A toy brand that sells online wants an interactive robot puppy for children of three and up. It is a white pug with coral markings, a collar and a hanging name tag. It walks on four legs, turns its head, barks, plays a tune, lights its eyes and blows cold mist from water that the child refills. Parents buy from a short film and send back what arrives broken, or what dies when a child holds it by a leg. It must therefore survive the courier and rough hands.

It walks on smooth indoor floors and must put up with spilt water. It runs on three AA cells (IEC LR6, at most 14.5 mm across and 50.5 mm long), which must not come out without a tool. EN 71-1 and EN 62115 apply.

The maker is a toy factory with a toolroom, plastic and rubber moulding, metal pressing, turning, wire and tube work, sewing, flocking, painting and printing, welding of plastics and electronics assembly. Suppliers of motors, sensors, fasteners and electronic parts are close by.

| Need | Target or limit |
|---|---|
| Volume | 100,000 a year |
| Factory cost, packed, without cells | at most 5.50 US dollars |
| Length x width x height | at most 190 x 125 x 170 mm |
| Mass with cells | at most 360 g |
| Supply | 4.5 V |
| Pace on fresh cells | at least 1 stride a second |
| Water | at least 5 ml a fill |
| Pull on head or tail | 90 N |
| Push on the face | 90 N |
| Pull on an ear or the tag | 50 N |
| Push on a paw, sideways or back | 25 N |
| Drop in its retail box | 0.9 m |

# The design

**What a stride and a child's hand ask**

I plan for 325 g with cells, so the dog weighs 3.2 N. If its paws slip on the floor with a friction of 0.5 over a 12 mm half stroke, the crank needs 0.5 × 3.2 N × 12.3 mm = 20 mN m. Lifting the weight adds 3.2 N × 2.5 mm = 8 mN m. With the head and the bearings I allow 70 mN m.

The hand is far worse. A 25 N push on a front paw acts 52 mm below the leg's upper guide, and the crank pin holds it at 12 mm. The pin therefore sees 25 × 52 / 12 = 108 N, which is 0.27 N m at the crank. The gears should not have to carry that, so the drive must slip.

**One motor, and front paws that lift**

A motor for the head and one for each pair of legs would give free movement. Each costs 16 g, a driver and two wires, and the cost limit rules that out. One size 130 motor drives a crankshaft across the shoulders, and the legs and the head take their motion from it.

If all four legs only rocked on fixed pivots, each paw would rub as hard forwards as backwards and the dog would shuffle on the spot. So each front leg rides on a crank pin of 2.5 mm throw, and a slot in its lever slides on a fixed rod 12 mm above the shaft. The leg swings asin(2.5/12) = 12° each way and also rises and falls 2.5 mm. The paw's half stroke is 2.5 × 59 / 12 = 12.3 mm.

A 51 mm link from the same pin rocks the hind lever on its 12 mm arm. That arm points up, so the hind paw moves against the front paw of its side. With the cranks half a turn apart, diagonal legs move together.

**Gears that fit above the cells**

The head, reckoned at 70 g, overhangs the toes. The cells weigh as much, so they lie flat in the belly behind the shoulder axis, in a bay 55 mm long and 44.4 mm wide. The bay's roof ends 10.1 mm below the crankshaft, and that sets the gearing.

At 4.5 V the motor runs free at 9,800 rpm, so I want about 120 to 1. Three stages would need wheels of some 50 teeth, 12.5 mm in radius at module 0.5, and the last would cut into the bay. Four stages, 8:28, 10:30, 10:32 and 10:36, give 121 to 1, and the last wheel is 9.35 mm to its tips.

Stalled, the motor gives 5 mN m × 121 × 0.66 for four meshes = 0.4 N m. At 70 mN m it turns the crank at about 67 rpm, or 1.1 strides a second.

Between the last wheel and the shaft sits a clutch with six face teeth and a spring of about 20 N. I estimate that it lets go at 0.11 N m greased and 0.17 N m dry: above walking, and below both the motor's stall and the hand's 0.27 N m.

The moulded gears alternate between acetal and nylon, so that no two of the same material mesh. The three compound gears turn on 2 mm steel pins held in blind holes in two ABS gearbox halves. The shaft is 3 mm stainless hexagon bar, so torque does not depend on a press fit.

**Legs without a visible screw**

Each acetal lever ends in a 6.4 mm square stub with two barbs, which snaps into the leg. A sideways 25 N at the front paw acts 40 mm below the stub and 9.5 mm ahead of it. At the stub's corner the two bendings add up to 25 × 49.5 = 1,240 N mm, over 42 mm³: 29 MPa. Each leg is two ABS shells, screwed together from the inner side.

The front lever's disc closes the window in the body. It dips 2.2 mm below the top of the cell bay, so its inner face is bevelled at 15°, which leaves 0.9 mm to the bay's wall.

**A neck that gives way**

An eccentric on the crankshaft rocks a fork, which turns the head about 15° each way. A rigid link would break the first time a child twists the head. The last lever therefore grips the neck post through an O-ring and slips, and ribs stop the head at 18°.

The post is acetal, with flanges shut in between the body halves. A 90 N pull puts 45 N on each end of its yoke: 45 × 27.5 mm / 73 mm³ = 17 MPa at the hub. The post is hollow and carries the four lamp wires.

**Cold mist in a dog that gets tipped over**

A heater is out for children. A disc under water needs a steady depth above it, which a tilting toy can't keep. A 16 mm piezo mesh disc fed by a wick needs no water above it, so it stands a tilt, and it takes only 1.5 W.

The tank sits in the rump, behind the electronics, where its water also helps to balance the head. Its floor falls 6° to a sump under the wick. Two silicone gaskets, each squeezed from 1.5 to 1.25 mm, seal the disc. Drips run down a keel to four drains in the belly, and a splash wall shields the gearbox. The lid is welded ultrasonically, since screws would need another gasket.

**Moulds, colours and bought parts**

At 100,000 a year moulds pay for themselves. The shells are ABS, because polystyrene is cheaper but brittle in a drop. Walls are mostly 1.6 mm, with 0.7° of draft. Each colour is a piece of its own (mask, ears, collar, tail, nose, tongue and tag), which saves masking and painting.

The compound gears and the output gear come from three-plate moulds, with the gate in a well 0.5 mm deep so that no stub rubs. Contacts are stamped brass, gaskets are die-cut, the filler plug is pressed silicone, and shaft and rods are sawn and tumbled.

Motor, speaker, switch, disc, wick, lamps, pins, O-rings, plugs and screws are bought. The 34 short tapping screws are all 2.6 x 8 mm; only the two at the jaw are longer.

**Wires, assembly and service**

The board is screwed to the gearbox's right side. Five plugs, no two alike, serve supply, motor, mist, speaker and lamps, so none can go in the wrong place. Cable ties hold the lamp wires on both sides of the moving neck.

Gearbox, levers and belly form a chassis. Speaker, mist unit, chassis, tail and head go into the left body half, the plugs go in, and the right half closes with four screws. Legs, collar, tag and cells follow. For new cells the user opens only the cell door, whose screw stays on it.

**Against the brief**

- Volume: not shown yet; cavities, cycle times and assembly hours must be worked out for 100,000 a year.
- Cost: not costed. One motor, unpainted colours, one common screw and levers that serve both sides all help.
- Size: met, within 170 x 110 x 155 mm; the limit is 190 x 125 x 170.
- Mass: to be weighed; 325 g is an estimate.
- Supply and cells: met; three LR6 cells give 4.5 V, behind a screwed door. The largest cells take 43.5 of 44.4 mm across and 50.5 of 54.2 along, but 14.5 of 14.65 in height, which the first mouldings must confirm.
- Pace: to be tested. The sum gives 1.1 strides a second at a full 4.5 V, before losses in the cells and on the board; it falls as the cells run down. Losing 0.4 V takes it under 1; the gear ratio must then be lower.
- Water: met, 5.6 ml against 5. The child needs a dropper and must hold the dog nose down.
- Head and tail, 90 N: to be tested. The yoke has margin, with 17 MPa where acetal yields near 60; the body's seam decides.
- Face, 90 N: to be tested on the mask's four lugs.
- Ear, 50 N: to be tested; it hangs on a cemented tab.
- Tag, 50 N: to be tested, and tight. Each 2.3 mm pin takes 25 N × 1.75 mm / 1.19 mm³ = 37 MPa, near the yield of ABS, and the sharp corner at its root adds to that. Before release the pins must grow thicker or the tag become acetal.
- Paw, 25 N: to be tested. The stub sees 29 MPa. Pushed back, the clutch slips or, at dead centre, the crank's hub carries 108 N × 7 mm / 23.4 mm³ = 32 MPa, and a push on the paw's outer side adds a twist.
- Drop: to be tested.
- Spilt water: to be tested. The belly's slots for sound, switch and drains are open, so the board may need a lacquer.
- Bark, tune and lit eyes: to be tested with the finished board. The dog answers only to its switch; the buyer must be asked whether that is interactive enough.
- EN 71-1 and EN 62115: not met yet. The gap above each front leg opens and closes by 5 mm every turn, and the one behind it by more. With a dry clutch the upper one closes with at least 0.17 N m / 2.5 mm = 68 N, and harder near the ends of the stroke. Before release both the leg and its recess must be cut back until a child's finger stays free at the narrowest point of either gap. The gaps round all four legs then need the finger check, and all else in both standards is to be tested.

I accept one more limit: a 2.5 mm lift suits smooth floors, not carpet. Nothing senses a dry tank, and that stays open: a mesh disc driven dry can fail, so the board must be made to notice it and switch the disc off.

The wick can't be renewed, and that I don't accept: it stays damp, germs grow in it, and the child breathes the mist. Before release it must be made so that a parent can change it with a tool. The model doesn't have this change or those to the tag and the front legs yet: it still has the wick that can't be renewed, an ABS tag with 2.3 mm pins, and legs and recesses that aren't cut back.

design.py (build123d, millimetres) builds the pieces and their assembly, and ends with product, the parts list, where each made piece names the folder of its shop programs. Its other words: bodies: what moves as one, the first standing still; joins: how the copies of a body hold; joints: a tree, each at 0 in the pose drawn; holds_by: the pair that keeps a setting, or hand, or load; stops: copies that meet at the end of a range; loops: pins that close a linkage; couples: gears, screws, belts and cables; followers: pushed along until they touch; cables: drawn only; order: each copy with the way it comes from, and how far; show: about six seconds of the product at work; along: threaded on before the wire is fixed; pushed: stays until it is moved on; yearly: how many are made in a year; spec: the ratings, loads, sizes and flows of such a product; drives: what moves each axis; balances: it walks, flies, swims or balances. Part 1 of 3:

FILE: design.py
"""Walking pug with mist: one motor walks four stiff legs and turns the head; a piezo disc in the rump blows mist."""

import functools
import math

from build123d import *


# The dog's own frame: x to its left, y to its tail, z up from the soles at half lift.
# Pieces that are moulded from the side are drawn in the side frame (y, z, x), those of the head in the head frame.
SIDE = Plane.YZ
REAR = Plane((0, 0, 0), x_dir=(-1, 0, 0), z_dir=(0, 1, 0))  # looking from the tail: (-x, z, y)
NECK_AT, NECK_LEAN = (-7, 76.5), 36
HEAD_AT, HEAD_LEAN = (-23, 95), 12
NECK = Pos(0, *NECK_AT) * Rot(NECK_LEAN, 0, 0)
HEAD = Pos(0, *HEAD_AT) * Rot(90 + HEAD_LEAN, 0, 0)
COLLAR = Pos(*NECK_AT) * Rot(0, 0, NECK_LEAN)  # in the side frame: x back along the collar, y up the neck

WALL = 1.6
RIB = 1.2
DRAFT = 0.7
PLAY, JOURNAL = 0.2, 0.1  # general clearance, and that of the greased bearings which set a gear's mesh
TIGHT, CEMENT = 0.08, 0.06  # what a pressed shaft is larger than its hole, and a cemented peg smaller

# Tapping screws for plastics, 2.6 across
SCREW_D, SCREW_LONG, SCREW_JAW, SCREW_HEAD = 2.6, 8, 12, (4.9, 2.1)
PILOT_D, CLEAR_D, BOSS_D, WELL_D, TUBE_D, WELL_FLOOR, SPIGOT = 2.1, 2.9, 5.2, 5.4, 7.8, 1.4, 0.8

# Axes
CRANK_AT, THROW = (1.5, 47), 2.5
GUIDE_RISE = 12  # guide rod above the crankshaft
GUIDE_AT = (CRANK_AT[0], CRANK_AT[1] + GUIDE_RISE)
HIP_AT, HIP_ARM = (53, 41.5), 12
CRANK_POSE = 20
ROD_D, ROD_LENGTH = 2.5, 56.5

# Sculpted forms. A rim is the outline on the parting plane; a swelling is (x, y, reach in x, reach in y, height).
CONTOURS = 16
BODY_RIM = [(-35, 50), (-31, 36), (-17, 22.5), (8, 16.5), (40, 15.5), (66, 20), (80, 37), (83.5, 55), (75.5, 75), (59, 83.5), (46, 86.5), (26, 95.5), (2, 99), (-19, 93), (-31, 70)]
BODY_SWELLINGS = [(1, 65, 18, 8, 1.5), (55, 62, 18, 8, 4), (27, 45, 10, 17, -5), (40, 84, 14, 10, 1), (-24, 44, 10, 14, 2), (28, 22, 40, 6, 2), (52, 73, 16, 5, -2)]
BODY_CROWN, BODY_HALF, BODY_FULL = (8, 50), 40.5, 1.2
FRONT_RECESS = [(-34, 36), (-28, 48.5), (-19, 56.5), (-10, 63), (1.5, 65), (13.5, 61.5), (21.5, 52), (23, 41), (21, 28), (14, 12), (-24, 14)]
HIND_RECESS = [(31.6, 26), (32.7, 41.5), (38.7, 55.8), (53, 61.5), (67, 56), (77, 46), (90, 30), (80, 10), (32, 8)]
FRONT_FLOOR, HIND_FLOOR = 29.5, 26  # the recesses' floors, from the middle
FRONT_FLARE, HIND_FLARE = 8, 2
RECESS_BLEND, PAW_BLEND, MUZZLE_BLEND, TAIL_BLEND = 1.5, 3, 2, 1
HIP_SEAT = 0.8  # the floor is raised so far round the hip, for the lever's flange behind it
BELLY_SEAM = [(-45, 18), (-16.2, 18), (-16, 24), (-14, 25.5), (95, 25.5)]
BODY_SCREWS = {"chest": (-28.5, 46), "nape": (35, 86), "croup": (64, 75.5), "belly": (67, 30.5)}

HEAD_RIM = [(0, -39), (17, -35.5), (33, -25), (43, -10), (44, 6), (40, 22), (30.5, 38.5), (19, 47), (0, 47.5)]
FACE_SWELLINGS = [(10, 44, 13, 10, 4.6), (0, 40, 7, 12, -1), (15, 31, 11, 9, -1.5), (30, 23, 12, 13, -13), (31, 2, 14, 12, 6), (0, -10, 21, 11, 13), (0, 18, 12, 14, 1.5)]
FACE_CROWN, FACE_DEPTH, FACE_FULL = (0, 11), 33.5, 2.7
SKULL_CROWN, SKULL_DEPTH, SKULL_FULL = (0, 5), 43.5, -0.5
HEAD_FOOT = 5.8  # the head's rim above the middle of the collar
HEAD_SCREWS = {"jaw": (35, -3), "crown": (0, 39)}
JAW_WEB = 2  # its edge lies so far inside the seam
CROWN_SLOTS, CROWN_SLOT = (-3.5, 0, 3.5), (1.3, 11)
MASK_BRIDGE = [(-5.2, 24), (0, 24.9), (5.2, 24)]
MASK_PATCH = [(5.2, 24), (5.6, 32), (7.5, 39), (13, 42.8), (24, 39), (31, 31), (34.7, 21.5), (33, 14), (26, 11.6)]
MASK_CHEEK = [(26, 10.2), (29.5, 8.2), (31.3, 4.5), (29, -0.5), (25.7, -4.2)]
MASK_CHIN = [(25.7, -4.2), (22.5, -11.5), (13, -19), (0, -21)]
MASK_LUGS = [((10, -15.3), -68, 4.4), ((25.5, 4), 0, 5.8)]  # chin and cheek: the screw
MASK_SEAT, MASK_LUG, MASK_GAP = 28, (7, 2.4, 11), 0.1  # each lug: wide, thick and long
MUZZLE_RIM = [(0, -6), (14, -7), (27.5, -4), (32.5, 4), (26.5, 11.8), (20, 16.5), (10.5, 23), (0, 25.2)]
MUZZLE_SWELLINGS = [(0, -1.3, 7, 6, -12), (0, 8, 2.5, 7, -1.6), (27, 4, 8.5, 8, -6), (9, 9, 8, 8, 1.2)]
MUZZLE_BASE, MUZZLE_CROWN, MUZZLE_DEPTH, MUZZLE_FULL = 20, (0, 17), 27.3, 2.6
WHISKERS = [(19.3, 11.6, 2.2), (17.7, 8, 2.2), (13.6, 11.3, 1.7)]
NOSE_RIM = [(0, 14.6), (3.6, 16), (5.8, 19.6), (4.2, 22.3), (0, 23.1)]
NOSE_CROWN, NOSE_SEAT, NOSE_DEPTH = (0, 19.3), 39.5, 10.5
MOUTH = [(0, 4.4), (-4.2, 0.8), (-8.6, -2.7), (0, -3.7), (8.6, -2.7), (4.2, 0.8)]
MOUTH_FLOOR = 35
TONGUE_RIM = [(0, -8.5), (4, -6.5), (5.8, -1.5), (4.7, 3), (2.5, 6.2), (0, 7)]
TONGUE_AT, TONGUE_DROOP, TONGUE_THICK = (-2.6, 44.6), 52, 2.8
TONGUE_CREASE = (1, 0.35)  # down its middle: its reach to each side, and the share of the rise that it takes away
TONGUE_ROOT = (5.2, -2.4, 0.4)  # wide, from and to
EYE_AT, EYE_TURN, EYE_OVAL, EYE_DRAFT = (21.2, 24.2), 15, (7, 8.8), 1.3
EYE_BALL, EYE_CENTRE = 10.8, (-4, 18.7)
EYE_SEAT, EYE_FLANGE = 13, 1.2
EAR_AT, EAR_SLANT = (33, 35), 50
EAR_RIM = [(-19.8, 9), (-20, -3), (-18.5, -12.5), (-8, -16.5), (6, -15), (19, -10), (24, 0), (19.5, 5.5), (8.5, 10.5), (-6, 14), (-15, 14.5)]
EAR_ARCH = (8.7, -2.1, -2.9, 0.54)  # height along the flap, as a cubic in tens of millimetres
EAR_CAMBER = (-0.8, -1.25, -0.35)  # across it: lean, curl, twist
EAR_THICK, EAR_FOLD = 3.2, (4.5, -0.12, 1.1)  # the fold: where it starts, its slant, its depth
EAR_TAB = (-18.4, -14, -11, 11, -9.5)  # from and to along the flap and across it, and its foot
EAR_WEB = (39.2, 14.6)  # its height in the head, and its reach from the middle

FRONT_LEG = dict(
    rim=[(1, 60.5), (-12, 55.5), (-17.8, 42), (-15, 28.5), (-10.5, 18), (-9, 7), (-3, -1.3), (8, -0.8), (13.8, 10), (15.3, 24), (19.5, 41), (14.5, 55)],
    crown=(1, 36), outer=13, inner=8, ankle=(2, 14), track=39, floor=FRONT_FLOOR, pivot=CRANK_AT, screws=[(5.5, 15.5), (-5.5, 35.5)],
    pad=[(-20.3, 7), (-17.5, 0), (-8, -2), (4, -1.6), (10, 4), (5, 11.5), (-6.5, 16), (-16.5, 14.3)], pad_crown=(-8, 7),
    toe=[(-22.7, 7.5), (-19.5, -0.3), (-9, -1.2), (0, 1), (2.5, 9), (-2.5, 16.5), (-10.5, 19), (-19, 15.8)], toe_crown=(-11, 9))
HIND_LEG = dict(
    rim=[(53, 60), (40, 54.7), (34.6, 41.5), (38.5, 28), (47.5, 19.8), (54.5, 14), (57.5, 4.5), (66, -1.5), (75.5, 1.8), (79, 13), (76.8, 24.5), (72, 33.5), (71.3, 44), (66, 54.7)],
    crown=(61, 31), outer=14, inner=6.6, ankle=(67, 13), track=34, floor=HIND_FLOOR + HIP_SEAT, pivot=HIP_AT, screws=[(69, 16), (56, 52.5)],
    pad=[(44, 6.5), (47, 0), (57, -2), (68, -1.6), (74, 4), (68.5, 10.5), (57, 14.8), (47.5, 13.3)], pad_crown=(56, 6.5),
    toe=[(41.5, 7), (44.7, -0.3), (55, -1.2), (64, 1), (66.5, 8.5), (62, 15), (53, 17.3), (45, 14.8)], toe_crown=(54, 8))
LEGS = {"front": FRONT_LEG, "hind": HIND_LEG}
PAD_HALF, TOE_HALF = 13.8, 8.4
STUB, STUB_D, STUB_GRIP = 6.4, 9.2, 13  # the levers' square stubs, their round necks and their length in the legs
STUB_SPLIT, BARB = (2.2, 8.5), (0.5, 4, 1.8)  # the slot: wide and deep; each barb: high, wide and long

TAIL_BALL = (80.8, 83.3, 10.3, 9.4)  # centre, radius, half width
TAIL_CURL = [(74.5, 72.5), (79, 66.5), (86.5, 70.5), (91.3, 78), (91.6, 85), (88, 89.5), (84, 86.5), (82, 81), (78, 77)]
TAIL_CURL_CROWN, TAIL_CURL_HALF, TAIL_SCREW = (85.5, 77), 7, (84.5, 83)
TAIL_POCKET, TAIL_FLOOR = (82.3, 71.7), 2.4  # the pocket cores out the curl; the floor of the screw's well
TAIL_ROOT = Pos(78.1, 71.9) * Rot(0, 0, -58)  # on the rump: x down along it, y out of it
TAIL_SEAT = Pos(74.2, 76.45) * Rot(0, 0, -44)  # likewise, where the ball lies on the rump
TAIL_NECK, TAIL_FLANGE = (6.4, 3.4, 4.5), (11, 3, 6.5)  # across, out of the rump, half width; the flange is trapped between the halves of the body

COLLAR_R, COLLAR_THICK, COLLAR_WIDE = 37.1, 3.1, 9.2
STUD_D, STUD_HIGH, STUD_PITCH = 7, 2.3, 30
COLLAR_JOINT = 0.3  # half the gap at the throat
COLLAR_PEGS, PEG_D = {-34: 9, -15: 5, 15: 5}, 3  # where each peg stands and how long it is; the first holds the clasp shut
CLASP_D, CLASP_HALF, CLASP_R, CLASP_ROUND = 5.4, 6.4, 40.2, 1.3
TAG_SIZE, TAG_LOBE, TAG_WAIST, TAG_THICK, TAG_DROP = (27.5, 15), 4.1, 11, 2.4, 14.3
TAG_EYE, TAG_STEM, TAG_PIN, TAG_BLEND = (6.4, 2.8), (2.8, 5), (2.3, 9.4), 1.5

# Inside the head
BAR_SCREWS = {"brow": (0, 30), "cheek": (36.5, 7), "mask": (10.5, 35.5)}
BAR_RIM = [(0, 25), (12, 18), (32, 5), (36.5, 3), (39.8, 6.5), (37.5, 13.5), (30.5, 27), (22, 34), (12, 39), (7, 37.5), (4, 34), (0, 34)]
YOKE_PAD, YOKE_HIGH, YOKE_THICK, YOKE_HUB = 4.4, 9, 5.4, 15
YOKE_SLOT = (4.3, 2.8)  # a jaw screw, which crosses it aslant, just fills it and so locates the head
YOKE_POCKET, YOKE_POCKETS = 4.6, (12, 18.5, 25)  # both faces of each arm are cored out between ribs
POST_D, POST_BORE, POST_FLANGE, POST_FOOT = 11, 7.4, (16, 1.5), -11.5
DECK, NECK_BEARING, NECK_BORE = 3.5, (-2.5, 11), POST_D + PLAY  # up the neck from the middle of the collar; the chin can sink 0.8 of the 1.2 under it
NECK_BALL, NECK_BALL_D, NECK_THROW = (8, -9), 3.4, 2.2  # the ball: aside of the neck's axis, and up it
NECK_WING, NECK_STOP, STOP_RIB = (16, 7.4, 3), 18, (18, 2.4, 10.5)  # the wing meets a rib so many degrees to each side
FOOT_D, FOOT_BORE, FOOT_TOP, NECK_LEVER_D = 9.4, 5, -6, 12.4  # the post's foot, which carries the neck lever
O_RING, GROOVE, GROOVE_AT = (7, 1.5), (7.2, 2), -8.6  # the ring is squeezed by a fifth
TIE, TIE_HEAD, BUNDLE = (2.5, 1), (3.5, 4, 4.5), 2  # cable ties on the lamps' wires
BEND = 3  # the least radius of a wire
YOKE_TIE_X, PLATE_TIE_AT, PLATE_TIE_BAR = -10.5, (3, 66.2), 2.6  # one goes round the yoke, one round the bar over a slot in the gearbox

# Gearbox and levers
MODULE, SHIFT, BACKLASH = 0.5, 0.3, 0.1
STAGES = [(8, 28), (10, 30), (10, 32), (10, 36)]  # pinion and wheel, from the motor on: 121 to 1
STAGE_ANGLES = [65, 60, 20, 5]  # from each wheel to its pinion
WHEEL_X = [(-0.4, -2.6), (-3, -5.2), (-5.6, -7.8), (-8.6, -11.9)]
PINION_END_X = [-5.5, -8.1, -12.2]
GATE_WELL, GATE_R = (2.4, 0.5), [4, 4, 4, 5]  # in each wheel's face: across and deep, and how far from its axis
PIN_D, PIN_X, PIN_SEAT = 2, (-16.8, 1.2), 2.02  # each pin is shut in between two blind holes, so wide at their floors
PIN_FLOAT = 0.6  # its end play, which takes the longest pin of ISO 2338
MOTOR_CAN, MOTOR_X, MOTOR_FLOOR = (20, 15, 25), 1.9, 2  # size 130
MOTOR_BOSS, MOTOR_SHAFT = (10, 2.3), (9.4, 28.6)  # the rear bearing's boss; the shaft's ends, before and behind the can's face
STRAP_X, STRAP_REACH = MOTOR_X + MOTOR_CAN[2], 13.2
PLATE_X = (16.3, 17.9)
SPACERS, POST_AT, MOUNT_AT = [(-9, 58), (33, 43), (45, 58)], (17, 40.5), (41, 40.5)
ROD_CAP = (5.6, 1.8)
PLATE_RIM = [(-13, 61), (-13, 55), (-6, 41), (0, 37.5), (54, 37.5), (57, 41), (56, 46), (49, 61)]
RIGHT_PLATE_TOP, LEFT_PLATE_TOP = [(40, 67.5), (-2, 67.5), (-6, 62)], [(48.5, 70), (40, 79), (28, 81), (14.8, 72), (14.8, 63), (-3, 63)]
SHAFT_AF, SHAFT_LENGTH = 3, 38
HUB_D, HUB_X, CRANK_D, CRANK_X, CRANK_PIN_D, CRANK_PIN_END = 6.4, 13.6, 12, (18.1, 20.1), 6, 27.2
CLUTCH_D, CLUTCH_X, CLUTCH_SLEEVE = 14, (-12, -13.6), (5.4, -9.6)  # the sleeve: across, and its end
CLUTCH_TEETH, CLUTCH_TOOTH, CLUTCH_RING, CLUTCH_FLANK = 6, (3, 0.6), (4.2, 6.6), 30  # each tooth: wide and high; between which radii
CLUTCH_SPRING = dict(wire=0.7, outer=5.4, active_coils=7, free_length=18.2)
ECCENTRIC_D, ECCENTRIC_X, ROCKER_X = 9.8, (4, 5.5, 6.7, HUB_X), (6.9, 11.3)
LINK_X, LINK_LENGTH, LINK_EYE, LINK_WIDE = (20.3, 22.7), 51, 9.6, 5.6
LEVER_X, LEVER_D, LEVER_ARM, WINDOW_D, CORE_D = (23.7, 26.3), 19.6, 9, 14.8, 3
LEVER_RIM_X, LEVER_BEVEL = 24.9, 15  # the front lever's disc is bevelled on its inner face: where that ends at the rim, and its slope
HIP_FLANGE_D, HIP_FLANGE_FLATS = 12.4, 10.4

# Cell bay for three IEC LR6 (AA) cells, and what else the belly carries but for the slider
CELL_D, CELL_LENGTH, CELL_PITCH, CELL_Z = 14.3, 50.3, 14.6, 28.4
BAY_HALF, BAY_Y, BAY_ROOF = 22.2, (3, 58), 35.7
CONTACT_THICK, CONTACT_WIDE, CONTACT_FOOT, CONTACT_TAB, TAB_BEND = 0.4, 12.4, 25, (2.4, 2.4), 0.4
CELL_SPRING = dict(wire=0.45, outer=5, active_coils=3, free_length=7.5)
DOOR_SCREW, DOOR_SEAT, NUT_SEAT = (-15, -2.6), 24.8, 27.4
DOOR_THREAD, DOOR_WAIST, DOOR_HOLE = (2.5, 6), (1.8, 3.6), 2.1  # the captive screw and its waist: across and long
DOOR_TAB, DOOR_TAB_Z, DOOR_RIBS = (4.2, 3), (22, 23.6), (18, 43)
LUG_X, MOUNT_X, FIN_THICK = (18.1, 21), (PLATE_X[1], 19.9), 1.6
DRAINS, DRAIN, SPLASH_WALL, CURB_TOP = (2.5, 12.1), (2, 59.7, 63.5), (17.5, 10), 25.2  # each drain: wide, from and to; the wall: half its width, its height
SWITCH_Y, SWITCH_FLOOR, SWITCH_TRAVEL, SWITCH_PEGS = -9, 22, 3, 7.5  # slide switch with ears at 15 mm centres
SWITCH_SEAT, SWITCH_EAR = SWITCH_FLOOR + 1.2, 0.5
STAKE_D, STAKE_HEAD, NUT_LIP = 2.05, (3.8, 0.9), (8, 4, 0.9)
SLIDER, SLIDER_FOOT, OVERTRAVEL = (7, 4.8), 17, 0.3
SOUND_SLOT, SOUND_SLOTS = 1.6, [(-14.5, -13, -8.8), (-11.5, -13.5, -8), (11.5, -13.5, -0.5), (14.5, -13, -0.5), (17.5, -11, -0.5)]  # x, from y, to y
SPEAKER_AT, SPEAKER_LEAN, SPEAKER_D, SPEAKER_RIM, SPEAKER_GRIP = (-13.5, 36), 35, 27, 2.4, 11.5

# Mist unit and board
TANK_HALF, TANK_TOP, TANK_Y, TANK_WALL, TANK_CORNER = 20, 67.4, (62, 71.6), 1.4, (7.5, 4.4)  # it holds 5.6 ml; the corners above and below
FLOOR_FALL, SUMP, KEEL_FALL, KEEL_R, KEEL_CORE = 6, 3.45, 23, 9.8, (6.5, 1.7)  # the floor falls to a sump under the wick, the outside to a keel, which is cored out
WELD_RIDGE, LID_SPIGOT = 0.4, 1.6
NOZZLE_Z, NOZZLE_D, NOZZLE_BORE, NOZZLE_SCREWS, NOZZLE_PLATE, NOZZLE_EARS, NOZZLE_PAD = 47.3, 10, 6.8, 12.2, 1.5, (18.5, 8), (18.2, 2.6)
FILLER_Z, FILLER_D, FILLER_BORE, RUMP_Y = 61.2, 9.2, 6.4, 83.6  # a dropper's spout of 4 leaves the air a way out
FILLER_RING, FILLER_RING_Y, FILLER_GROOVE = (9, 1), 79.4, (10.6, 1.3)  # the ring is squeezed by a fifth
PLUG_STEM, PLUG_CAP, PLUG_CORE, VENT_D = (6.9, 4.5), (10.4, 2), 3.4, 0.5
PLUG_STRAP, GROMMET_D, GROMMET_FLANGE, GROMMET_GRIP = 5, 13, (18, 1.3), 0.25
DISC_D, DISC_THICK = 16, 0.6
GASKET_D, GASKET_THICK, GASKET_FITTED = (DISC_D, 10), 1.5, 1.25  # silicone of 30 Shore A
SQUEEZE = (GASKET_THICK - GASKET_FITTED) / 2
WICK_D, WICK_Y = 6, 66
WICK_SPRING = dict(wire=0.3, outer=5.5, active_coils=4, free_length=7)
BOARD_AT, BOARD_SIZE, BOARD_X, BOARD_THICK = (24, 69), (37, 24), 19.6, 1.6
BOARD_SCREWS = [(11, 63), (37, 63)]
PH = dict(pitch=2, ends=3.9, thick=4.5, high=6, mated=8, off=-0.55)  # JST PH, 2 A; off: the housing's middle above its pins
PICO = dict(pitch=1.25, ends=3, thick=3.2, high=4.2, mated=5.7, off=0.45)  # Molex PicoBlade, 1 A, 125 V
SOCKETS, SOCKET_Z = {"lamps": (PICO, 4, 9.8), "speaker": (PICO, 2, 16.4), "supply": (PH, 2, 22.5), "motor": (PH, 3, 30.5), "mist": (PICO, 3, 38.3)}, 77  # series, ways and y: no two are alike

ROLL, PITCH, SINK = 2.3, 0.65, 1.11


def cosd(angle):
    return math.cos(math.radians(angle))


def sind(angle):
    return math.sin(math.radians(angle))


def tand(angle):
    return math.tan(math.radians(angle))


def toward(start, length, angle):
    return (start[0] + length * cosd(angle), start[1] + length * sind(angle))


def heading(a, b):
    return math.degrees(math.atan2(b[1] - a[1], b[0] - a[0]))


def both(half):
    """A whole outline from its right half, which starts and ends on the centre line."""
    return [*half, *((-x, y) for x, y in half[-2:0:-1])]


def grown(points, by):
    """A closed outline moved outward."""
    ring = [Vector(*p) for p in points]
    turn = math.copysign(1, sum(a.cross(b).Z for a, b in zip(ring, ring[1:] + ring[:1])))
    moved = []
    for before, p, after in zip(ring[-1:] + ring, ring, ring[1:] + ring[:1]):
        a, b = ((d.normalized() * turn).cross(Vector(0, 0, 1)) for d in (p - before, after - p))
        moved.append(tuple(p + (a + b) * (by / max(1 + a.dot(b), 0.2)))[:2])
    return moved


def smooth(points, z=0):
    return Wire([Edge.make_spline([Vector(*p, z) for p in points], periodic=True)])


def cornered(points, z=0):
    return Wire.make_polygon([(*p, z) for p in points])


def prism(points, z0, z1, draft=DRAFT, outline=cornered):
    """An outline at z0, drawn out to z1; it narrows by the draft."""
    if not draft:
        return Solid.extrude(Face(outline(points, z0)), (0, 0, z1 - z0))
    narrow = grown(points, -abs(z1 - z0) * tand(draft))
    if outline is smooth:
        return Solid.make_loft([smooth(points, z0), smooth(narrow, z1)], ruled=True)
    sides = [[(*points[k - 1], z0), (*points[k], z0), (*narrow[k], z1), (*narrow[k - 1], z1)] for k in range(len(points))]
    return Solid(Shell([Face(wire) for wire in (cornered(points, z0), cornered(narrow, z1), *map(Wire.make_polygon, sides))])).fix()


def block(x0, x1, y0, y1, z0, z1, draft=DRAFT):
    if not draft:
        return Solid.make_box(abs(x1 - x0), abs(y1 - y0), abs(z1 - z0), Plane((min(x0, x1), min(y0, y1), min(z0, z1))))
    return prism([(x0, y0), (x1, y0), (x1, y1), (x0, y1)], z0, z1, draft)


def peg(at, d, z0, z1, draft=DRAFT):
    """A round peg or hole of diameter d at z0; it narrows toward z1 by the draft."""
    foot, length = Plane((*at, z0), x_dir=(1, 0, 0), z_dir=(0, 0, z1 - z0)), abs(z1 - z0)
    return Solid.make_cone(d / 2, d / 2 - length * tand(draft), length, foot) if draft else Solid.make_cylinder(d / 2, length, foot)


def oval(radii, z0, z1, draft=DRAFT):
    less = abs(z1 - z0) * tand(draft)
    return Solid.make_loft([Wire([Edge.make_ellipse(radii[0] - k, radii[1] - k, Plane((0, 0, z)))]) for k, z in ((0, z0), (less, z1))], ruled=True)


def ball(at, r):
    return Solid.make_sphere(r, Plane(at, x_dir=(0, 0, -1), z_dir=(0, 1, 0)))


def cut(*shapes):
    add(list(shapes), mode=Mode.SUBTRACT)


def keep(shape):
    add(shape, mode=Mode.INTERSECT)


def other_hand(part):
    with BuildPart() as twin:
        add(part)
        mirror(about=Plane.XY, mode=Mode.REPLACE)
    return twin.part


class Dome:
    """A sculpted half body on the XY plane, lofted through contours from its rim to its crown.

    It rises as a cushion does, so that every face has draft; "full" squares its shoulders, and swellings raise or sink it locally."""

    def __init__(self, rim, crown, height, full=0.3, swellings=(), paired=False, around=40, first=0):
        line = smooth(rim).edge()
        self.rim = [tuple(line.position_at((k + first) / around % 1))[:2] for k in range(around)]
        self.crown, self.height, self.full = crown, height, full
        self.swellings = [*swellings, *((-x, *rest) for x, *rest in swellings if x and paired)]
        self.deepest = self.inset(*crown)

    def inset(self, x, y):
        """How far a point lies inside the rim, as a smooth mean over all directions."""
        rays, total = [(a - x, b - y) for a, b in self.rim], 0
        for (ax, ay), (bx, by) in zip(rays, rays[1:] + rays[:1]):
            angle, a, b = math.atan2(ax * by - ay * bx, ax * bx + ay * by), 1 / math.hypot(ax, ay), 1 / math.hypot(bx, by)
            total += angle * (a * a + ((a + b) / math.cos(angle / 2)) ** 2 + b * b) / 6
        return math.sqrt(math.tau / abs(total))

    def rise(self, x, y):
        filled = (1 - math.exp(-self.full * self.inset(x, y) / self.deepest)) / (1 - math.exp(-self.full))
        lean = tand(2.6) * self.height / self.deepest * self.full / (1 - math.exp(-self.full))
        height = self.height + sum(h * math.exp(-(((x - a) / ra) ** 2) - ((y - b) / rb) ** 2) for a, b, ra, rb, h in self.swellings)
        return height * (math.sqrt(filled + lean**2) - lean) / (math.hypot(1, lean) - lean)

    def contour(self, angle):
        spots = [[c + (v - c) * cosd(angle) for v, c in zip(p, self.crown)] for p in self.rim]
        return [Vector(x, y, self.rise(x, y) if angle else 0) for x, y in spots]

    def rings(self, wall=0):
        """The contours, moved in by the wall. The last is a tiny flat at the crown."""
        x, y = self.crown
        top = Vector(x, y, self.rise(x, y))
        up = Vector(top.Z - self.rise(x + 0.1, y), top.Z - self.rise(x, y + 0.1), 0.1).normalized()
        rings = []
        for k in range(CONTOURS):
            angle = 88 * k / (CONTOURS - 1)
            ring = self.contour(angle)
            if k == CONTOURS - 1:
                ring = [p - up * ((p - top).dot(up) + wall) for p in ring]
            elif wall:
                slopes = [b - a for a, b in zip(self.contour(max(angle - 3, 0)), self.contour(angle + 3))]
                normals = [(b - a).cross(s).normalized() for a, b, s in zip(ring[-1:] + ring, ring[1:] + ring[:1], slopes)]
                inward = -wall * math.copysign(1 if k else 0.94, sum(n.Z for n in normals))
                ring = [p + Vector(n.X, n.Y, n.Z if k else 0) * inward for p, n in zip(ring, normals)]
            rings.append(ring)
        return rings

    @functools.cache
    def solid(self, wall=0):
        return lofted(self.rings(wall))


def hollowed(form, room):
    """A half shell: the form less the room inside it. Both stand on the XY plane, where the rim joins them."""
    def on_rim(face):
        return face.geom_type == GeomType.PLANE and abs(face.center().Z) < 1e-5 and abs(face.normal_at().Z) > 0.999

    outer, inner = ([face for face in shape.faces() if on_rim(face)] for shape in (form, room))
    rim = [piece for face in outer for piece in face.cut(*inner).faces()]
    return Solid(Shell([face for shape in (form, room) for face in shape.faces() if not on_rim(face)] + rim)).fix()


def creases(form):
    """The edges in which two sculpted faces meet."""
    sculpted = [face.edges() for face in form.faces().filter_by(GeomType.BSPLINE)]
    return [edge for edge in form.edges() if sum(edge in edges for edges in sculpted) == 2]


def lofted(rings):
    return Solid.make_loft([Wire([Edge.make_spline(ring, periodic=True, parameters=list(range(len(ring) + 1)))]) for ring in rings])


BODY = Dome(BODY_RIM, BODY_CROWN, BODY_HALF, BODY_FULL, BODY_SWELLINGS, around=56)
FACE = Dome(both(HEAD_RIM), FACE_CROWN, FACE_DEPTH, FACE_FULL, FACE_SWELLINGS, paired=True, around=48)
SKULL = Dome(both(HEAD_RIM), SKULL_CROWN, SKULL_DEPTH, SKULL_FULL, around=48)
MUZZLE = Dome(both(MUZZLE_RIM), MUZZLE_CROWN, MUZZLE_DEPTH, MUZZLE_FULL, MUZZLE_SWELLINGS, paired=True, around=56, first=22)
NOSE = Dome(both(NOSE_RIM), NOSE_CROWN, NOSE_DEPTH, 1.6, around=24)
TAIL = Dome([toward(TAIL_BALL, TAIL_BALL[2], a) for a in range(0, 360, 30)], TAIL_BALL[:2], TAIL_BALL[3], 0.1, around=24)
CURL = Dome(TAIL_CURL, TAIL_CURL_CROWN, TAIL_CURL_HALF, around=32)


def lead_in(at, d, mouth, inward):
    """A chamfer of 0.3 at the mouth of a bore."""
    return peg(at, d + 0.6, mouth, mouth + 0.4 * inward, 45)


def pilot(at, z0, z1):
    """The hole in which a screw cuts its thread, from its mouth."""
    return peg(at, PILOT_D, z0, z1)


def well(at, floor=WELL_FLOOR, top=60):
    """The hole in which a screw sinks to its floor."""
    return [peg(at, WELL_D, floor, top, -DRAFT), peg(at, CLEAR_D, -3, floor + 1, 0)]


# Legs

@functools.cache
def leg_domes(leg, inner):
    size = LEGS[leg]
    limb = Dome(size["rim"], size["crown"], size["inner" if inner else "outer"], 2.4 if inner else 0.3, [(*size["ankle"], 14, 12, 2.8 if inner else -1)], around=44)
    return limb, Dome(size["pad"], size["pad_crown"], PAD_HALF, 1.4, around=28), Dome(size["toe"], size["toe_crown"], TOE_HALF, 0.6, around=28)


@functools.cache
def leg_form(leg, inner, wall=0):
    """Half a leg with its paw and toes, on a flat sole."""
    with BuildPart() as form:
        for dome in leg_domes(leg, inner):
            add(dome.solid(wall))
        cut(Pos(0, wall) * Rot(-DRAFT, 0, 0) * block(-40, 100, -10, 0, -5, 25, 0))
        if not wall:
            fillet(creases(form), PAW_BLEND)
    return form.part


def leg_outer(leg):
    size, limb = LEGS[leg], leg_domes(leg, False)[0]
    with BuildPart() as shell:
        add(hollowed(leg_form(leg, False), leg_form(leg, False, WALL).cut(*(peg(at, BOSS_D, -1, 20, -DRAFT) for at in size["screws"]))))
        cut(*(pilot(at, 0, limb.rise(*at) - 1.5) for at in size["screws"]))
    return shell.part


def leg_socket(pivot, mouth):
    """The square socket for the lever's stub, whose barbs catch behind its end."""
    half = STUB / 2 + 0.04 + tand(DRAFT)
    return Pos(*pivot) * block(-half, half, -half, half, mouth + 1, mouth - STUB_GRIP)


def socket_ends(leg):
    mouth = LEGS[leg]["track"] - LEGS[leg]["floor"] - 2 * PLAY
    return mouth, mouth - STUB_GRIP + 0.05


def leg_inner(leg):
    size = LEGS[leg]
    (mouth, end), boss = socket_ends(leg), STUB_D + 2 * WALL - 0.4
    with BuildPart() as shell:
        add(hollowed(leg_form(leg, True), leg_form(leg, True, WALL).cut(*(peg(at, TUBE_D, -1, 20, -DRAFT) for at in size["screws"]), peg(size["pivot"], boss, 0, 20, -DRAFT))))
        add([peg(at, TUBE_D - 0.4, 0, -SPIGOT, 0) for at in size["screws"]])
        add([peg(size["pivot"], boss, 0, end), peg(size["pivot"], boss - 0.6, mouth - 3, mouth, 0)])
        cut(leg_socket(size["pivot"], mouth), *(peg(at, BOSS_D + PLAY, 0, -2, 0) for at in size["screws"]))
        for at in size["screws"]:
            cut(*well(at))
    return shell.part


@functools.cache
def make_front_leg_outer_left():
    return leg_outer("front")


def make_front_leg_outer_right():
    return other_hand(make_front_leg_outer_left())


@functools.cache
def make_front_leg_inner_right():
    return leg_inner("front")


def make_front_leg_inner_left():
    return other_hand(make_front_leg_inner_right())


@functools.cache
def make_hind_leg_outer_left():
    return leg_outer("hind")


def make_hind_leg_outer_right():
    return other_hand(make_hind_leg_outer_left())


@functools.cache
def make_hind_leg_inner_right():
    return leg_inner("hind")


def make_hind_leg_inner_left():
    return other_hand(make_hind_leg_inner_right())


# Head

IN_HEAD = HEAD.inverse() * NECK
YOKE_S = (HEAD_SCREWS["jaw"][1] - IN_HEAD.position.Y) / cosd(NECK_LEAN - HEAD_LEAN)  # the neck post's yoke, up the neck
YOKE_W = (IN_HEAD * Pos(0, 0, YOKE_S)).position.Z
EAR = Pos(*EAR_AT) * Rot(0, 0, -EAR_SLANT) * Rot(-90, 0, 0)  # x down the flap, y back, z the way it is drawn from its mould
EYES = [Pos(EYE_AT[0], EYE_AT[1]) * Rot(0, 0, EYE_TURN), Pos(-EYE_AT[0], EYE_AT[1]) * Rot(0, 0, 180 - EYE_TURN)]
BAR_TOP = EYE_SEAT - EYE_FLANGE


def pair(at):
    return [at, (-at[0], at[1])]


BAR_HOLES = [BAR_SCREWS["brow"], *pair(BAR_SCREWS["cheek"]), *pair(BAR_SCREWS["mask"])]
MASK_POSTS = [at for lug in MASK_LUGS for at in pair(lug[0])]


def under_head():
    return IN_HEAD * block(-70, 70, -70, 70, HEAD_FOOT - 70, HEAD_FOOT, 0)


def mask_outline(by, z):
    """Eye patches, cheeks and chin, moved outward."""
    side = [MASK_PATCH, [MASK_PATCH[-1], MASK_CHEEK[0]], MASK_CHEEK]
    runs = [MASK_BRIDGE, *side, MASK_CHIN + [(-x, y) for x, y in MASK_CHIN[-2::-1]]]
    runs += [[(-x, y) for x, y in run[::-1]] for run in side[::-1]]
    points, edges, start = grown([p for run in runs for p in run[:-1]], by), [], 0
    for run in runs:
        edges.append(Edge.make_spline([Vector(*points[(start + k) % len(points)], z) for k in range(len(run))]))
        start += len(run) - 1
    return Wire(edges)


def mask_prism(by=0):
    return Solid.make_loft([mask_outline(by + (25 - z) * tand(DRAFT), z) for z in (-3, 52)], ruled=True)


def mask_opening():
    """The opening in the head, behind and before the mask's seat, from which it widens both ways."""
    return [Solid.make_loft([mask_outline(MASK_GAP + abs(z - MASK_SEAT) * tand(DRAFT), z) for z in ends], ruled=True) for ends in ((-3, MASK_SEAT), (MASK_SEAT, 52))]


def mask_lugs(more=0):
    """Four lugs, each on two ribs, reach into the opening."""
    wide, thick, length = MASK_LUG
    half, foot, lugs = wide / 2 + more, MASK_SEAT - thick - more, []
    for at, angle, edge in MASK_LUGS:
        lug = prism([(-half, -half / 2), (-half / 2, -half), (length, -half), (length, half), (-half / 2, half), (-half, half / 2)], foot, 45, -DRAFT)
        lug = Pos(*at) * Rot(0, 0, angle) * lug.cut(block(edge + WALL + more, length + 2, RIB - wide / 2, wide / 2 - RIB, foot - 1, 46))
        lugs += [lug, lug.mirror(Plane.YZ)]
    return lugs


def ear_places():
    return [EAR, Rot(0, 180, 0) * EAR]


def at_ears(shape):
    """A shape at the left ear's root, x down the flap and y out of the head, and its twin at the right."""
    left = Pos(*EAR_AT) * Rot(0, 0, -EAR_SLANT) * shape
    return [left, left.mirror(Plane.YZ)]


def ear_slots():
    """The slots through the crown for the ears' tabs."""
    b0, b1, _, half, foot = EAR_TAB
    return at_ears(block(b0 - 0.06, b1 + 0.06, foot - 1, 4, 0, half + PLAY))


def ear_pads():
    """In the front half each slot is cut through a pad, which closes round its end."""
    b0, b1, _, _, foot = EAR_TAB
    return at_ears(block(b0 - RIB, b1 + RIB, foot, 4, 0, 25, -DRAFT))


def ear_braces():
    """In the rear half two ribs and a floor make a socket for each tab, and a web ties the sockets to the crown's tube."""
    (b0, b1, _, _, foot), (level, reach) = EAR_TAB, EAR_WEB
    ribs = [rib for x in (b0 - RIB, b1 - 0.2) for rib in at_ears(block(x, x + RIB + 0.2, foot, 4, 0, 25, -DRAFT))]
    return [*ribs, *at_ears(block(b0 - RIB + 0.1, b1 + RIB - 0.1, foot - 1 - RIB, foot + 0.1, -1, 30, -DRAFT)), block(-reach, reach, level, level + RIB, -1, 45, -DRAFT)]


def make_head_front():
    jaws, crown, bar = pair(HEAD_SCREWS["jaw"]), [HEAD_SCREWS["crown"]], BAR_HOLES[:3]
    webs = [block(x - RIB / 2, x + RIB / 2, y, -40, JAW_WEB, 45, -DRAFT) for x, y in jaws]  # they brace the bosses that carry the yoke
    with BuildPart() as head:
        add(hollowed(FACE.solid(), FACE.solid(WALL).cut(*(peg(at, BOSS_D, -1, 45, -DRAFT) for at in jaws + crown), *(peg(at, BOSS_D, BAR_TOP, 45, -DRAFT) for at in bar), *ear_pads(), *webs, *mask_lugs())))
        add([peg(at, BOSS_D, 0, YOKE_W + YOKE_PAD / 2, 0) for at in jaws])
        behind, before = mask_opening()
        cut(under_head(), behind.cut(*mask_lugs(PLAY)), *ear_slots())
        cut(before, *(peg(at, CLEAR_D, 20, 30, 0) for at in MASK_POSTS))
        cut(*(pilot(at, -2.2, min(FACE.rise(*at) - 4, 20)) for at in jaws + crown))
        cut(*(pilot(at, BAR_TOP, FACE.rise(*at) - 3) for at in bar))
    return head.part


def crown_slots():
    return [block(x - CROWN_SLOT[0] / 2, x + CROWN_SLOT[0] / 2, 43.5, 50, 0, CROWN_SLOT[1]) for x in CROWN_SLOTS]


def head_rear():
    jaws, crown, seat = pair(HEAD_SCREWS["jaw"]), [HEAD_SCREWS["crown"]], YOKE_PAD / 2 - YOKE_W
    with BuildPart() as head:
        add(hollowed(SKULL.solid(), SKULL.solid(WALL).cut(*(peg(at, TUBE_D, seat, 45, -DRAFT) for at in jaws), *(peg(at, TUBE_D, -1, 45, -DRAFT) for at in crown), *ear_braces())))
        add([peg(at, TUBE_D, 0, -SPIGOT, 0) for at in crown])
        cut(under_head().mirror(Plane.XY), *ear_slots(), *crown_slots(), *(peg(at, BOSS_D + PLAY, 0, -2, 0) for at in crown))
        for at in jaws:
            cut(*well(at, seat + WELL_FLOOR))
        for at in crown:
            cut(*well(at))
    return head.part


def make_head_rear():
    return other_hand(head_rear())


@functools.cache
def mask_form(wall=0):
    with BuildPart() as form:
        add(FACE.solid(wall))
        add(Pos(0, 0, MUZZLE_BASE) * MUZZLE.solid(wall))
        if not wall:
            fillet(creases(form), MUZZLE_BLEND)
    return form.part


def nose_pocket(by, floor):
    return prism(grown(both(NOSE_RIM), by), floor, 55, -DRAFT, smooth)


def mouth_pocket(by, floor):
    return prism(grown(MOUTH, by), floor, 55, -DRAFT)


def eye_holes():
    return [eye * oval([r + 0.1 for r in EYE_OVAL], EYE_SEAT - 1, 40, EYE_DRAFT) for eye in EYES]


def feathers():
    """Over the eyes the mask's edge would run out to a knife inside the head; it is cut back."""
    profile = [(9.5, 10), (9.5, 23.5), (13, 21.8), (17.3, 19.6), (21.4, 17.9), (26, 15.3), (26, 10)]
    return [Plane.XZ * prism([(hand * x, z) for x, z in profile], -38.8, -46, 0) for hand in (1, -1)]


def make_mask():
    posts = pair(BAR_SCREWS["mask"])
    sockets = [eye * oval([r + RIB for r in EYE_OVAL], EYE_SEAT, 40, -DRAFT) for eye in EYES]
    bosses = [*(peg(at, BOSS_D, BAR_TOP, 45, -DRAFT) for at in posts), *(peg(at, BOSS_D, MASK_SEAT, 50, -DRAFT) for at in MASK_POSTS)]
    with BuildPart() as mask:
        add(hollowed(mask_form(), mask_form(WALL).cut(*sockets, *bosses, nose_pocket(RIB, NOSE_SEAT - 3), mouth_pocket(RIB, MOUTH_FLOOR - 3))))
        keep(mask_prism())
        cut(*feathers())
        add([ball((x, y, MUZZLE_BASE + MUZZLE.rise(x, y) - 0.5), d / 2 + 0.1) for u, y, d in WHISKERS for x in (u, -u)])
        cut(*eye_holes(), nose_pocket(0.1, NOSE_SEAT), mouth_pocket(0, MOUTH_FLOOR))
        cut(peg(NOSE_CROWN, PEG_D, 30, 45, 0), tongue_root(0, 30, 40), *(pilot(at, BAR_TOP, FACE.rise(*at) - 2.5) for at in posts))
        cut(*(pilot(at, MASK_SEAT, MASK_SEAT + SCREW_LONG + 1) for at in MASK_POSTS))
    return mask.part


def make_eyeball():
    centre = (EYE_CENTRE[0], 0, EYE_CENTRE[1])
    with BuildPart() as eye:
        for wall, mode in ((0, Mode.ADD), (RIB, Mode.SUBTRACT)):
            add(oval([r - wall for r in EYE_OVAL], BAR_TOP, 40, EYE_DRAFT) & ball(centre, EYE_BALL - wall).fuse(peg(centre[:2], 2 * (EYE_BALL - wall) + 6, 0, centre[2] + 1, 0)), mode=mode)
        add(oval([r + 1 for r in EYE_OVAL], BAR_TOP, EYE_SEAT, 0) - oval([r - 0.5 for r in EYE_OVAL], 0, 20, 0))
    return eye.part


def make_lamp_bar():
    """It shuts the eyeballs in, carries a lamp behind each, and ties the mask's brow to the head."""
    with BuildPart() as bar:
        with BuildSketch(Plane.XY.offset(BAR_TOP - WALL)) as plate:
            Polygon(*both(BAR_RIM), align=None)
            fillet(plate.vertices(), 2)
            with Locations(*BAR_HOLES):
                Circle(CLEAR_D / 2, mode=Mode.SUBTRACT)
            with Locations(*pair(EYE_AT)):
                Circle((3 + CEMENT) / 2, mode=Mode.SUBTRACT)
        extrude(amount=WALL)
    return bar.part


def make_nose():
    with BuildPart() as nose:
        add(hollowed(NOSE.solid(), NOSE.solid(RIB).cut(peg(NOSE_CROWN, PEG_D - CEMENT, -1, 20, -DRAFT))))
        add(peg(NOSE_CROWN, PEG_D - CEMENT, 0, -3, 0))
    return nose.part


def tongue_root(more, z0, z1, draft=0):
    wide, low, high = TONGUE_ROOT
    return block(-(wide + more) / 2, (wide + more) / 2, low - more / 2, high + more / 2, z0, z1, draft)


def cushion(dome, bent):
    """A dome and its underside as one rounded sheet; bent(x, y, rise) gives the height of each point."""
    rings = dome.rings()
    sheet = [[Vector(p.X, p.Y, bent(p.X, p.Y, side * p.Z)) for p in ring] for side, some in ((-1, rings[:0:-1]), (1, rings)) for ring in some]
    for end in (0, -1):
        a, b, c = (sheet[end][k * len(sheet[end]) // 3] for k in range(3))
        up = (b - a).cross(c - a).normalized()
        sheet[end] = [p - up * (p - a).dot(up) for p in sheet[end]]
    return lofted(sheet)


def tongue_middle(x, y):
    """The tongue comes out of the mouth and droops over the chin."""
    return TONGUE_AT[1] - tand(90 - TONGUE_DROOP) * (y - TONGUE_AT[0]) - 0.045 * (y - TONGUE_AT[0]) ** 2 + 0.02 * x * x


def make_tongue():
    blade = Dome([(x, TONGUE_AT[0] + 0.7 * y) for x, y in both(TONGUE_RIM)], (0, TONGUE_AT[0]), TONGUE_THICK / 2, 3, around=24)
    with BuildPart() as tongue:
        add(cushion(blade, lambda x, y, rise: tongue_middle(x, y) + rise - max(rise, 0) * TONGUE_CREASE[1] * math.exp(-((x / TONGUE_CREASE[0]) ** 2))))
        within = Pos(0, -1, tongue_middle(0, -1)) * Rot(-43, 0, 0) * block(-9, 9, -20, 20, 0, -20, 0)
        add([tongue_root(-CEMENT, MOUTH_FLOOR - 3, MOUTH_FLOOR), tongue_root(0.2, MOUTH_FLOOR, 48, -DRAFT) & within])
    return tongue.part


def ear_middle(x, y):
    """The arch of the flap, with the fold that runs down it."""
    b, w = x / 10, -y / 10
    start, slant, depth = EAR_FOLD
    fold = depth * math.exp(-(((10 * w - start + 6 - slant * x) / 3) ** 2)) * max(0, 1 - (x / 24) ** 2)
    return sum(c * b**k for k, c in enumerate(EAR_ARCH)) + w * (EAR_CAMBER[0] + EAR_CAMBER[1] * w + EAR_CAMBER[2] * b) - fold


@functools.cache
def make_ear_left():
    b0, b1, w0, w1, foot = EAR_TAB
    flap = Dome([(x, -y) for x, y in EAR_RIM], (-2, 0), EAR_THICK / 2, 5, around=48)
    with BuildPart() as ear:
        add(cushion(flap, lambda x, y, rise: ear_middle(x, y) + rise * math.hypot(1, (ear_middle(x + 3, y) - ear_middle(x - 3, y)) / 6)))
        tops = [Edge.make_spline([(x, y, ear_middle(x, y)) for y in (w0 - 1, w0 / 2, 0, w1 / 2, w1 + 1)]) for x in (b0 - 1, b1 + 1)]
        under_flap = Solid.extrude(Face.make_surface_from_curves(*tops), (0, 0, -20))
        add(under_flap & block(b0 - 0.05, b1 + 0.05, w0, w1, 8, foot))
    return ear.part


def make_ear_right():
    with BuildPart() as ear:
        add(make_ear_left())
        mirror(about=Plane.XZ, mode=Mode.REPLACE)
    return ear.part


# Body

HIND_LEAN = Pos(*HIP_AT, HIND_FLOOR) * Rot(DRAFT, 0, 0) * Pos(*HIP_AT, HIND_FLOOR).inverse()  # draft for the belly's share of that recess


def recess(points, floor, flare, wall=0):
    return prism(grown(points, wall), floor - wall, 50, -flare, smooth)

def about_neck(r, s0, s1, tilt=0):
    """A cylinder up the neck, in the side frame; tilt gives its ends draft."""
    return COLLAR * Rot(tilt, 0, 0) * Solid.make_cylinder(r, s1 - s0, Plane((0, s0, 0), x_dir=(0, 0, -1), z_dir=(0, 1, 0)))


@functools.cache
def body_form(wall=0):
    """Half the trunk with its neck and the two recesses for the legs."""
    with BuildPart() as form:
        add(BODY.solid(wall))
        cut(about_neck(90, -COLLAR_WIDE / 2 - 0.1 - wall, 60, DRAFT))
        add(about_neck(COLLAR_R - PLAY - wall, -COLLAR_WIDE / 2 - 2.2, DECK - wall, DRAFT) & block(-99, 99, 0, 150, 0, 60, 0))
        cut(recess(FRONT_RECESS, FRONT_FLOOR, FRONT_FLARE, wall), HIND_LEAN * recess(HIND_RECESS, HIND_FLOOR, HIND_FLARE, wall))
        if not wall:
            fillet(creases(form), RECESS_BLEND)
    return form.part


def belly_side(gap=0):
    """All that lies under the belly's seam."""
    seam = [(y, z + gap) for y, z in BELLY_SEAM]
    return prism([*seam, (seam[-1][0], 0), (seam[0][0], 0)], 0, 45, -DRAFT)


SPEAKER = Pos(*SPEAKER_AT) * Rot(0, 0, -SPEAKER_LEAN)  # in the side frame: y from the cone to the magnet
NOZZLE_Y = TANK_Y[1] + 2 * GASKET_FITTED + DISC_THICK


def along_y(d, z, y0, y1):
    return Solid.make_cylinder(d / 2, y1 - y0, Plane((y0, z, 0), x_dir=(0, 0, -1), z_dir=(1, 0, 0)))


GROMMET_Y = NOZZLE_Y + NOZZLE_PAD[1] + 0.1  # the front of its flange


def body_notches():
    """What passes through the seam: neck post, tail, the nozzle in its grommet and the filler in its O-ring."""
    (width, length, half), (groove, wide) = TAIL_NECK, FILLER_GROOVE
    filler = along_y(FILLER_D + 0.1, FILLER_Z, 77, 84.2).fuse(along_y(groove, FILLER_Z, FILLER_RING_Y - wide / 2, FILLER_RING_Y + wide / 2))
    return [about_neck(NECK_BORE / 2, NECK_BEARING[0] - 1, NECK_BEARING[1] + 1), TAIL_ROOT * block(-width / 2 - 0.12, width / 2 + 0.12, -length - 1, 2, -1, half + 0.1),
            along_y(GROMMET_D - 2 * GROMMET_GRIP, NOZZLE_Z, 77, 84.2), filler]


def seal_seats():
    """The rump's wall is made flat inside, behind the grommet's flange and round the O-ring's groove."""
    seats = [(GROMMET_Y + GROMMET_FLANGE[1] + 0.3, NOZZLE_Z, GROMMET_D / 2 + 1.5), (FILLER_RING_Y - 1.4, FILLER_Z, FILLER_GROOVE[0] / 2 + RIB)]
    return [block(y, 90, z - half, z + half, -1, 20, -DRAFT) for y, z, half in seats]


def collar_root(x):
    """Where a peg leaves the collar's bore."""
    return math.sqrt(COLLAR_R**2 - x * x)


def collar_peg(x, d, more=0):
    return peg((x, 0), d, collar_root(abs(x) - PEG_D / 2) + 0.5, collar_root(x) - COLLAR_PEGS[x] - more)


def socket(place, x, y, mouth):
    """A thin-walled socket that grows from the wall, for the edge of something flat."""
    return place * block(x[0] - RIB, x[1] + RIB, y[0] - RIB, y[1] + RIB, mouth, 45, -DRAFT).cut(block(*x, *y, mouth, 46))


def neck_stops():
    """Two ribs on the deck, which the neck post's wing meets when a hand turns the head."""
    (reach, wide, _), (length, thick, high) = NECK_WING, STOP_RIB
    off = reach * sind(NECK_STOP) + wide / 2 * cosd(NECK_STOP) - reach * tand(DRAFT)
    return [COLLAR * block(way * off, way * (off + thick + 0.4), DECK - 1, DECK + high, 0, length) for way in (1, -1)]


def body_half(boss):
    chord = math.sqrt(SPEAKER_D**2 / 4 - SPEAKER_GRIP**2) + 0.1
    bearing, cap, hip = LEVER_X[1] + PLAY, ROD_CAP[0] + PLAY, HIND_FLOOR + HIP_SEAT - WALL
    inside = [peg(at, boss, FIN_THICK / 2 if name == "belly" else -1, 45, -DRAFT) for name, at in BODY_SCREWS.items()]
    inside += [COLLAR * peg((x, 0), PEG_D + 2 * RIB, collar_root(x) - length, 45, -DRAFT) for x, length in COLLAR_PEGS.items()]
    inside += [peg(CRANK_AT, WINDOW_D + 2.6, bearing, 32, 0), peg(GUIDE_AT, cap + 2 * RIB, bearing, 32, 0), peg(POST_AT, BOSS_D, LUG_X[1] + PLAY, 32, -DRAFT)]
    inside += [COLLAR * block(-9, 9, NECK_BEARING[0], DECK + 1, -1, 45, -DRAFT).cut(block(RIB - 9, 9 - RIB, NECK_BEARING[0] + RIB, DECK + 3, -2, 46))]  # the neck's lower bearing hangs from the deck on two webs
    inside += [TAIL_ROOT * block(-9, 11, 0.15 - TAIL_NECK[1], 5, -1, 20, -DRAFT)]  # a flat seat for the tail's flange
    inside += [socket(SPEAKER, (-chord, chord), (-0.15, SPEAKER_RIM + 0.15), SPEAKER_GRIP)]
    inside += [socket(Pos(NOZZLE_Y, NOZZLE_Z), (-0.15, NOZZLE_PLATE + 0.15), (-NOZZLE_EARS[1] / 2 - 0.15, NOZZLE_EARS[1] / 2 + 0.15), NOZZLE_EARS[0] - 3.2), *seal_seats()]
    with BuildPart() as body:
        add(hollowed(body_form(), body_form(WALL).cut(*inside)))
        add(about_neck(NECK_BORE / 2 + WALL, DECK - 1, NECK_BEARING[1]) & block(-99, 99, 0, 150, 0, 60, 0))
        add([peg(POST_AT, PEG_D + 0.08, LUG_X[1] + PLAY, PLATE_X[0]), peg(HIP_AT, HIP_FLANGE_D + 2 * WALL, HIND_FLOOR - 0.5, HIND_FLOOR + HIP_SEAT, 0)])
        add(peg(POST_AT, PEG_D - 0.1, PLATE_X[0], PLATE_X[0] - 1, 30))
        cut(belly_side(), *body_notches(), peg(CRANK_AT, WINDOW_D, 20, 35, 0), peg(GUIDE_AT, cap, 20, ROD_LENGTH / 2 + 0.1, 0))
        cut(peg(HIP_AT, STUB_D + 2 * PLAY, 20, 30, 0), peg(HIP_AT, HIP_FLANGE_D + 2 * PLAY, 20, hip, 0))
        cut(lead_in(GUIDE_AT, cap, bearing, 1), lead_in(HIP_AT, STUB_D + 2 * PLAY, hip, 1))
        cut(*(COLLAR * collar_peg(x, PEG_D, 1) for x in COLLAR_PEGS))
    return body.part


def make_body_left():
    with BuildPart() as body:
        add(body_half(BOSS_D))
        add(neck_stops())
        cut(*(pilot(at, 0, min(BODY.rise(*at) - 6, 20)) for at in BODY_SCREWS.values()))
    return body.part


def well_floor(name):
    return RIB + FIN_THICK / 2 if name == "belly" else WELL_FLOOR


def body_right():
    seam = [BODY_SCREWS["chest"], BODY_SCREWS["croup"]]
    with BuildPart() as body:
        add(body_half(TUBE_D))
        add([peg(at, TUBE_D - 0.6, 0, -SPIGOT, 0) for at in seam])
        cut(*(peg(at, BOSS_D + PLAY, 0, -2, 0) for at in seam))
        for name, at in BODY_SCREWS.items():
            cut(*well(at, well_floor(name)))
    return body.part


def make_body_right():
    return other_hand(body_right())


# Belly with the cell bay, and its door; drawn in the dog's frame

def bay(more=0):
    """The room of the cells, from the roof down."""
    return block(-BAY_HALF - more, BAY_HALF + more, BAY_Y[0] - more, BAY_Y[1] + more, BAY_ROOF + more, 10, -DRAFT)


def door_ear(gap, top):
    x, y = DOOR_SCREW
    return peg(DOOR_SCREW, 7.6 + 2 * gap, top, 10, -DRAFT).fuse(block(x - 2.5 - gap, x + 2.5 + gap, y, BAY_Y[0] + 1, top, 10, -DRAFT))


def between_cells(half, y0, y1, top, foot=10, draft=-DRAFT):
    """Two blocks, one in each gap between the cells."""
    return [block(x - half, x + half, y0, y1, top, foot, draft) for x in (-CELL_PITCH / 2, CELL_PITCH / 2)]


def door_notches(gap, top, front=BAY_Y[1] - 1):
    return between_cells(DOOR_TAB[0] / 2 + gap, front, BAY_Y[1] + RIB + 0.4 + gap, top)


def in_side(shape, hand):
    """A shape of the dog's frame, as the half of that hand sees it."""
    return SIDE.location.inverse() * (shape if hand > 0 else shape.mirror(Plane.YZ))


def under_shell(inside, within):
    """The part of the trunk's shell, both halves, that lies within a shape; inside is what stands on its inner face."""
    halves = []
    for hand in (1, -1):
        half = hollowed(body_form(), body_form(WALL).cut(*(in_side(s, hand) for s in inside))) & within(hand)
        halves.append(SIDE.location * half if hand > 0 else (SIDE.location * half).mirror(Plane.YZ))
    return halves


def contacts():
    """Each plate: its middle, its width, the end wall that it lies on."""
    return [(CELL_PITCH, CONTACT_WIDE, 0), (-CELL_PITCH / 2, CONTACT_WIDE + CELL_PITCH, 0), (-CELL_PITCH, CONTACT_WIDE, 1), (CELL_PITCH / 2, CONTACT_WIDE + CELL_PITCH, 1)]


def slider_slot():
    half = (SLIDER[0] + SWITCH_TRAVEL) / 2 + OVERTRAVEL
    return block(-half, half, SWITCH_Y - SLIDER[1] / 2 - PLAY, SWITCH_Y + SLIDER[1] / 2 + PLAY, 17, SWITCH_FLOOR + 1, 0)


def sound_slots():
    return [block(x - SOUND_SLOT / 2, x + SOUND_SLOT / 2, y0, y1, 17, 25.5, 0) for x, y0, y1 in SOUND_SLOTS]


def drains():
    """Drips from the tank leave at the foot of the bay's rear wall, the lowest place behind it."""
    wide, front, back = DRAIN
    return [block(hand * x - wide / 2, hand * x + wide / 2, front, back, 15, 25, 0) for x in DRAINS for hand in (1, -1)]


def tabs_of(wide):
    """A contact has a tab over each of its cells."""
    return [0] if wide == CONTACT_WIDE else [-CELL_PITCH / 2, CELL_PITCH / 2]


def tab_slots():
    """The slots in the bay's roof for the contacts' solder tabs."""
    half = CONTACT_TAB[0] / 2 + 0.1
    return [block(x + tab - half, x + tab + half, BAY_Y[end], BAY_Y[end] + 1 - 2 * end, BAY_ROOF, BAY_ROOF + RIB, 0) for x, wide, end in contacts() for tab in tabs_of(wide)]


LUGS = [(POST_AT, LUG_X, PEG_D + PLAY), (MOUNT_AT, MOUNT_X, CLEAR_D)]  # for the body's peg, and for the screw into the gearbox


def belly_pins():
    """The holes across the lugs and the fin."""
    return [SIDE.location * peg(at, hole, 0, hand * 30, 0) for at, _, hole in LUGS for hand in (1, -1)] + [SIDE.location * peg(BODY_SCREWS["belly"], CLEAR_D, -2, 2, 0)]


def stakes(melted):
    """Two studs are melted down over the switch's ears, and the rim of its pocket over the door's nut."""
    (head, high), (outer, opening, thick), ear, nut = STAKE_HEAD, NUT_LIP, SWITCH_SEAT + SWITCH_EAR, NUT_SEAT + 2
    d, bore = (head, opening) if melted else (STAKE_D, 6)
    rim = nut + thick * (outer**2 - opening**2) / (outer**2 - bore**2)
    return [*(peg(at, d, ear, ear + high * (head / d) ** 2) for at in pair((SWITCH_PEGS, SWITCH_Y))), peg(DOOR_SCREW, outer, nut, rim).cut(peg(DOOR_SCREW, bore, nut, 35, -DRAFT))]
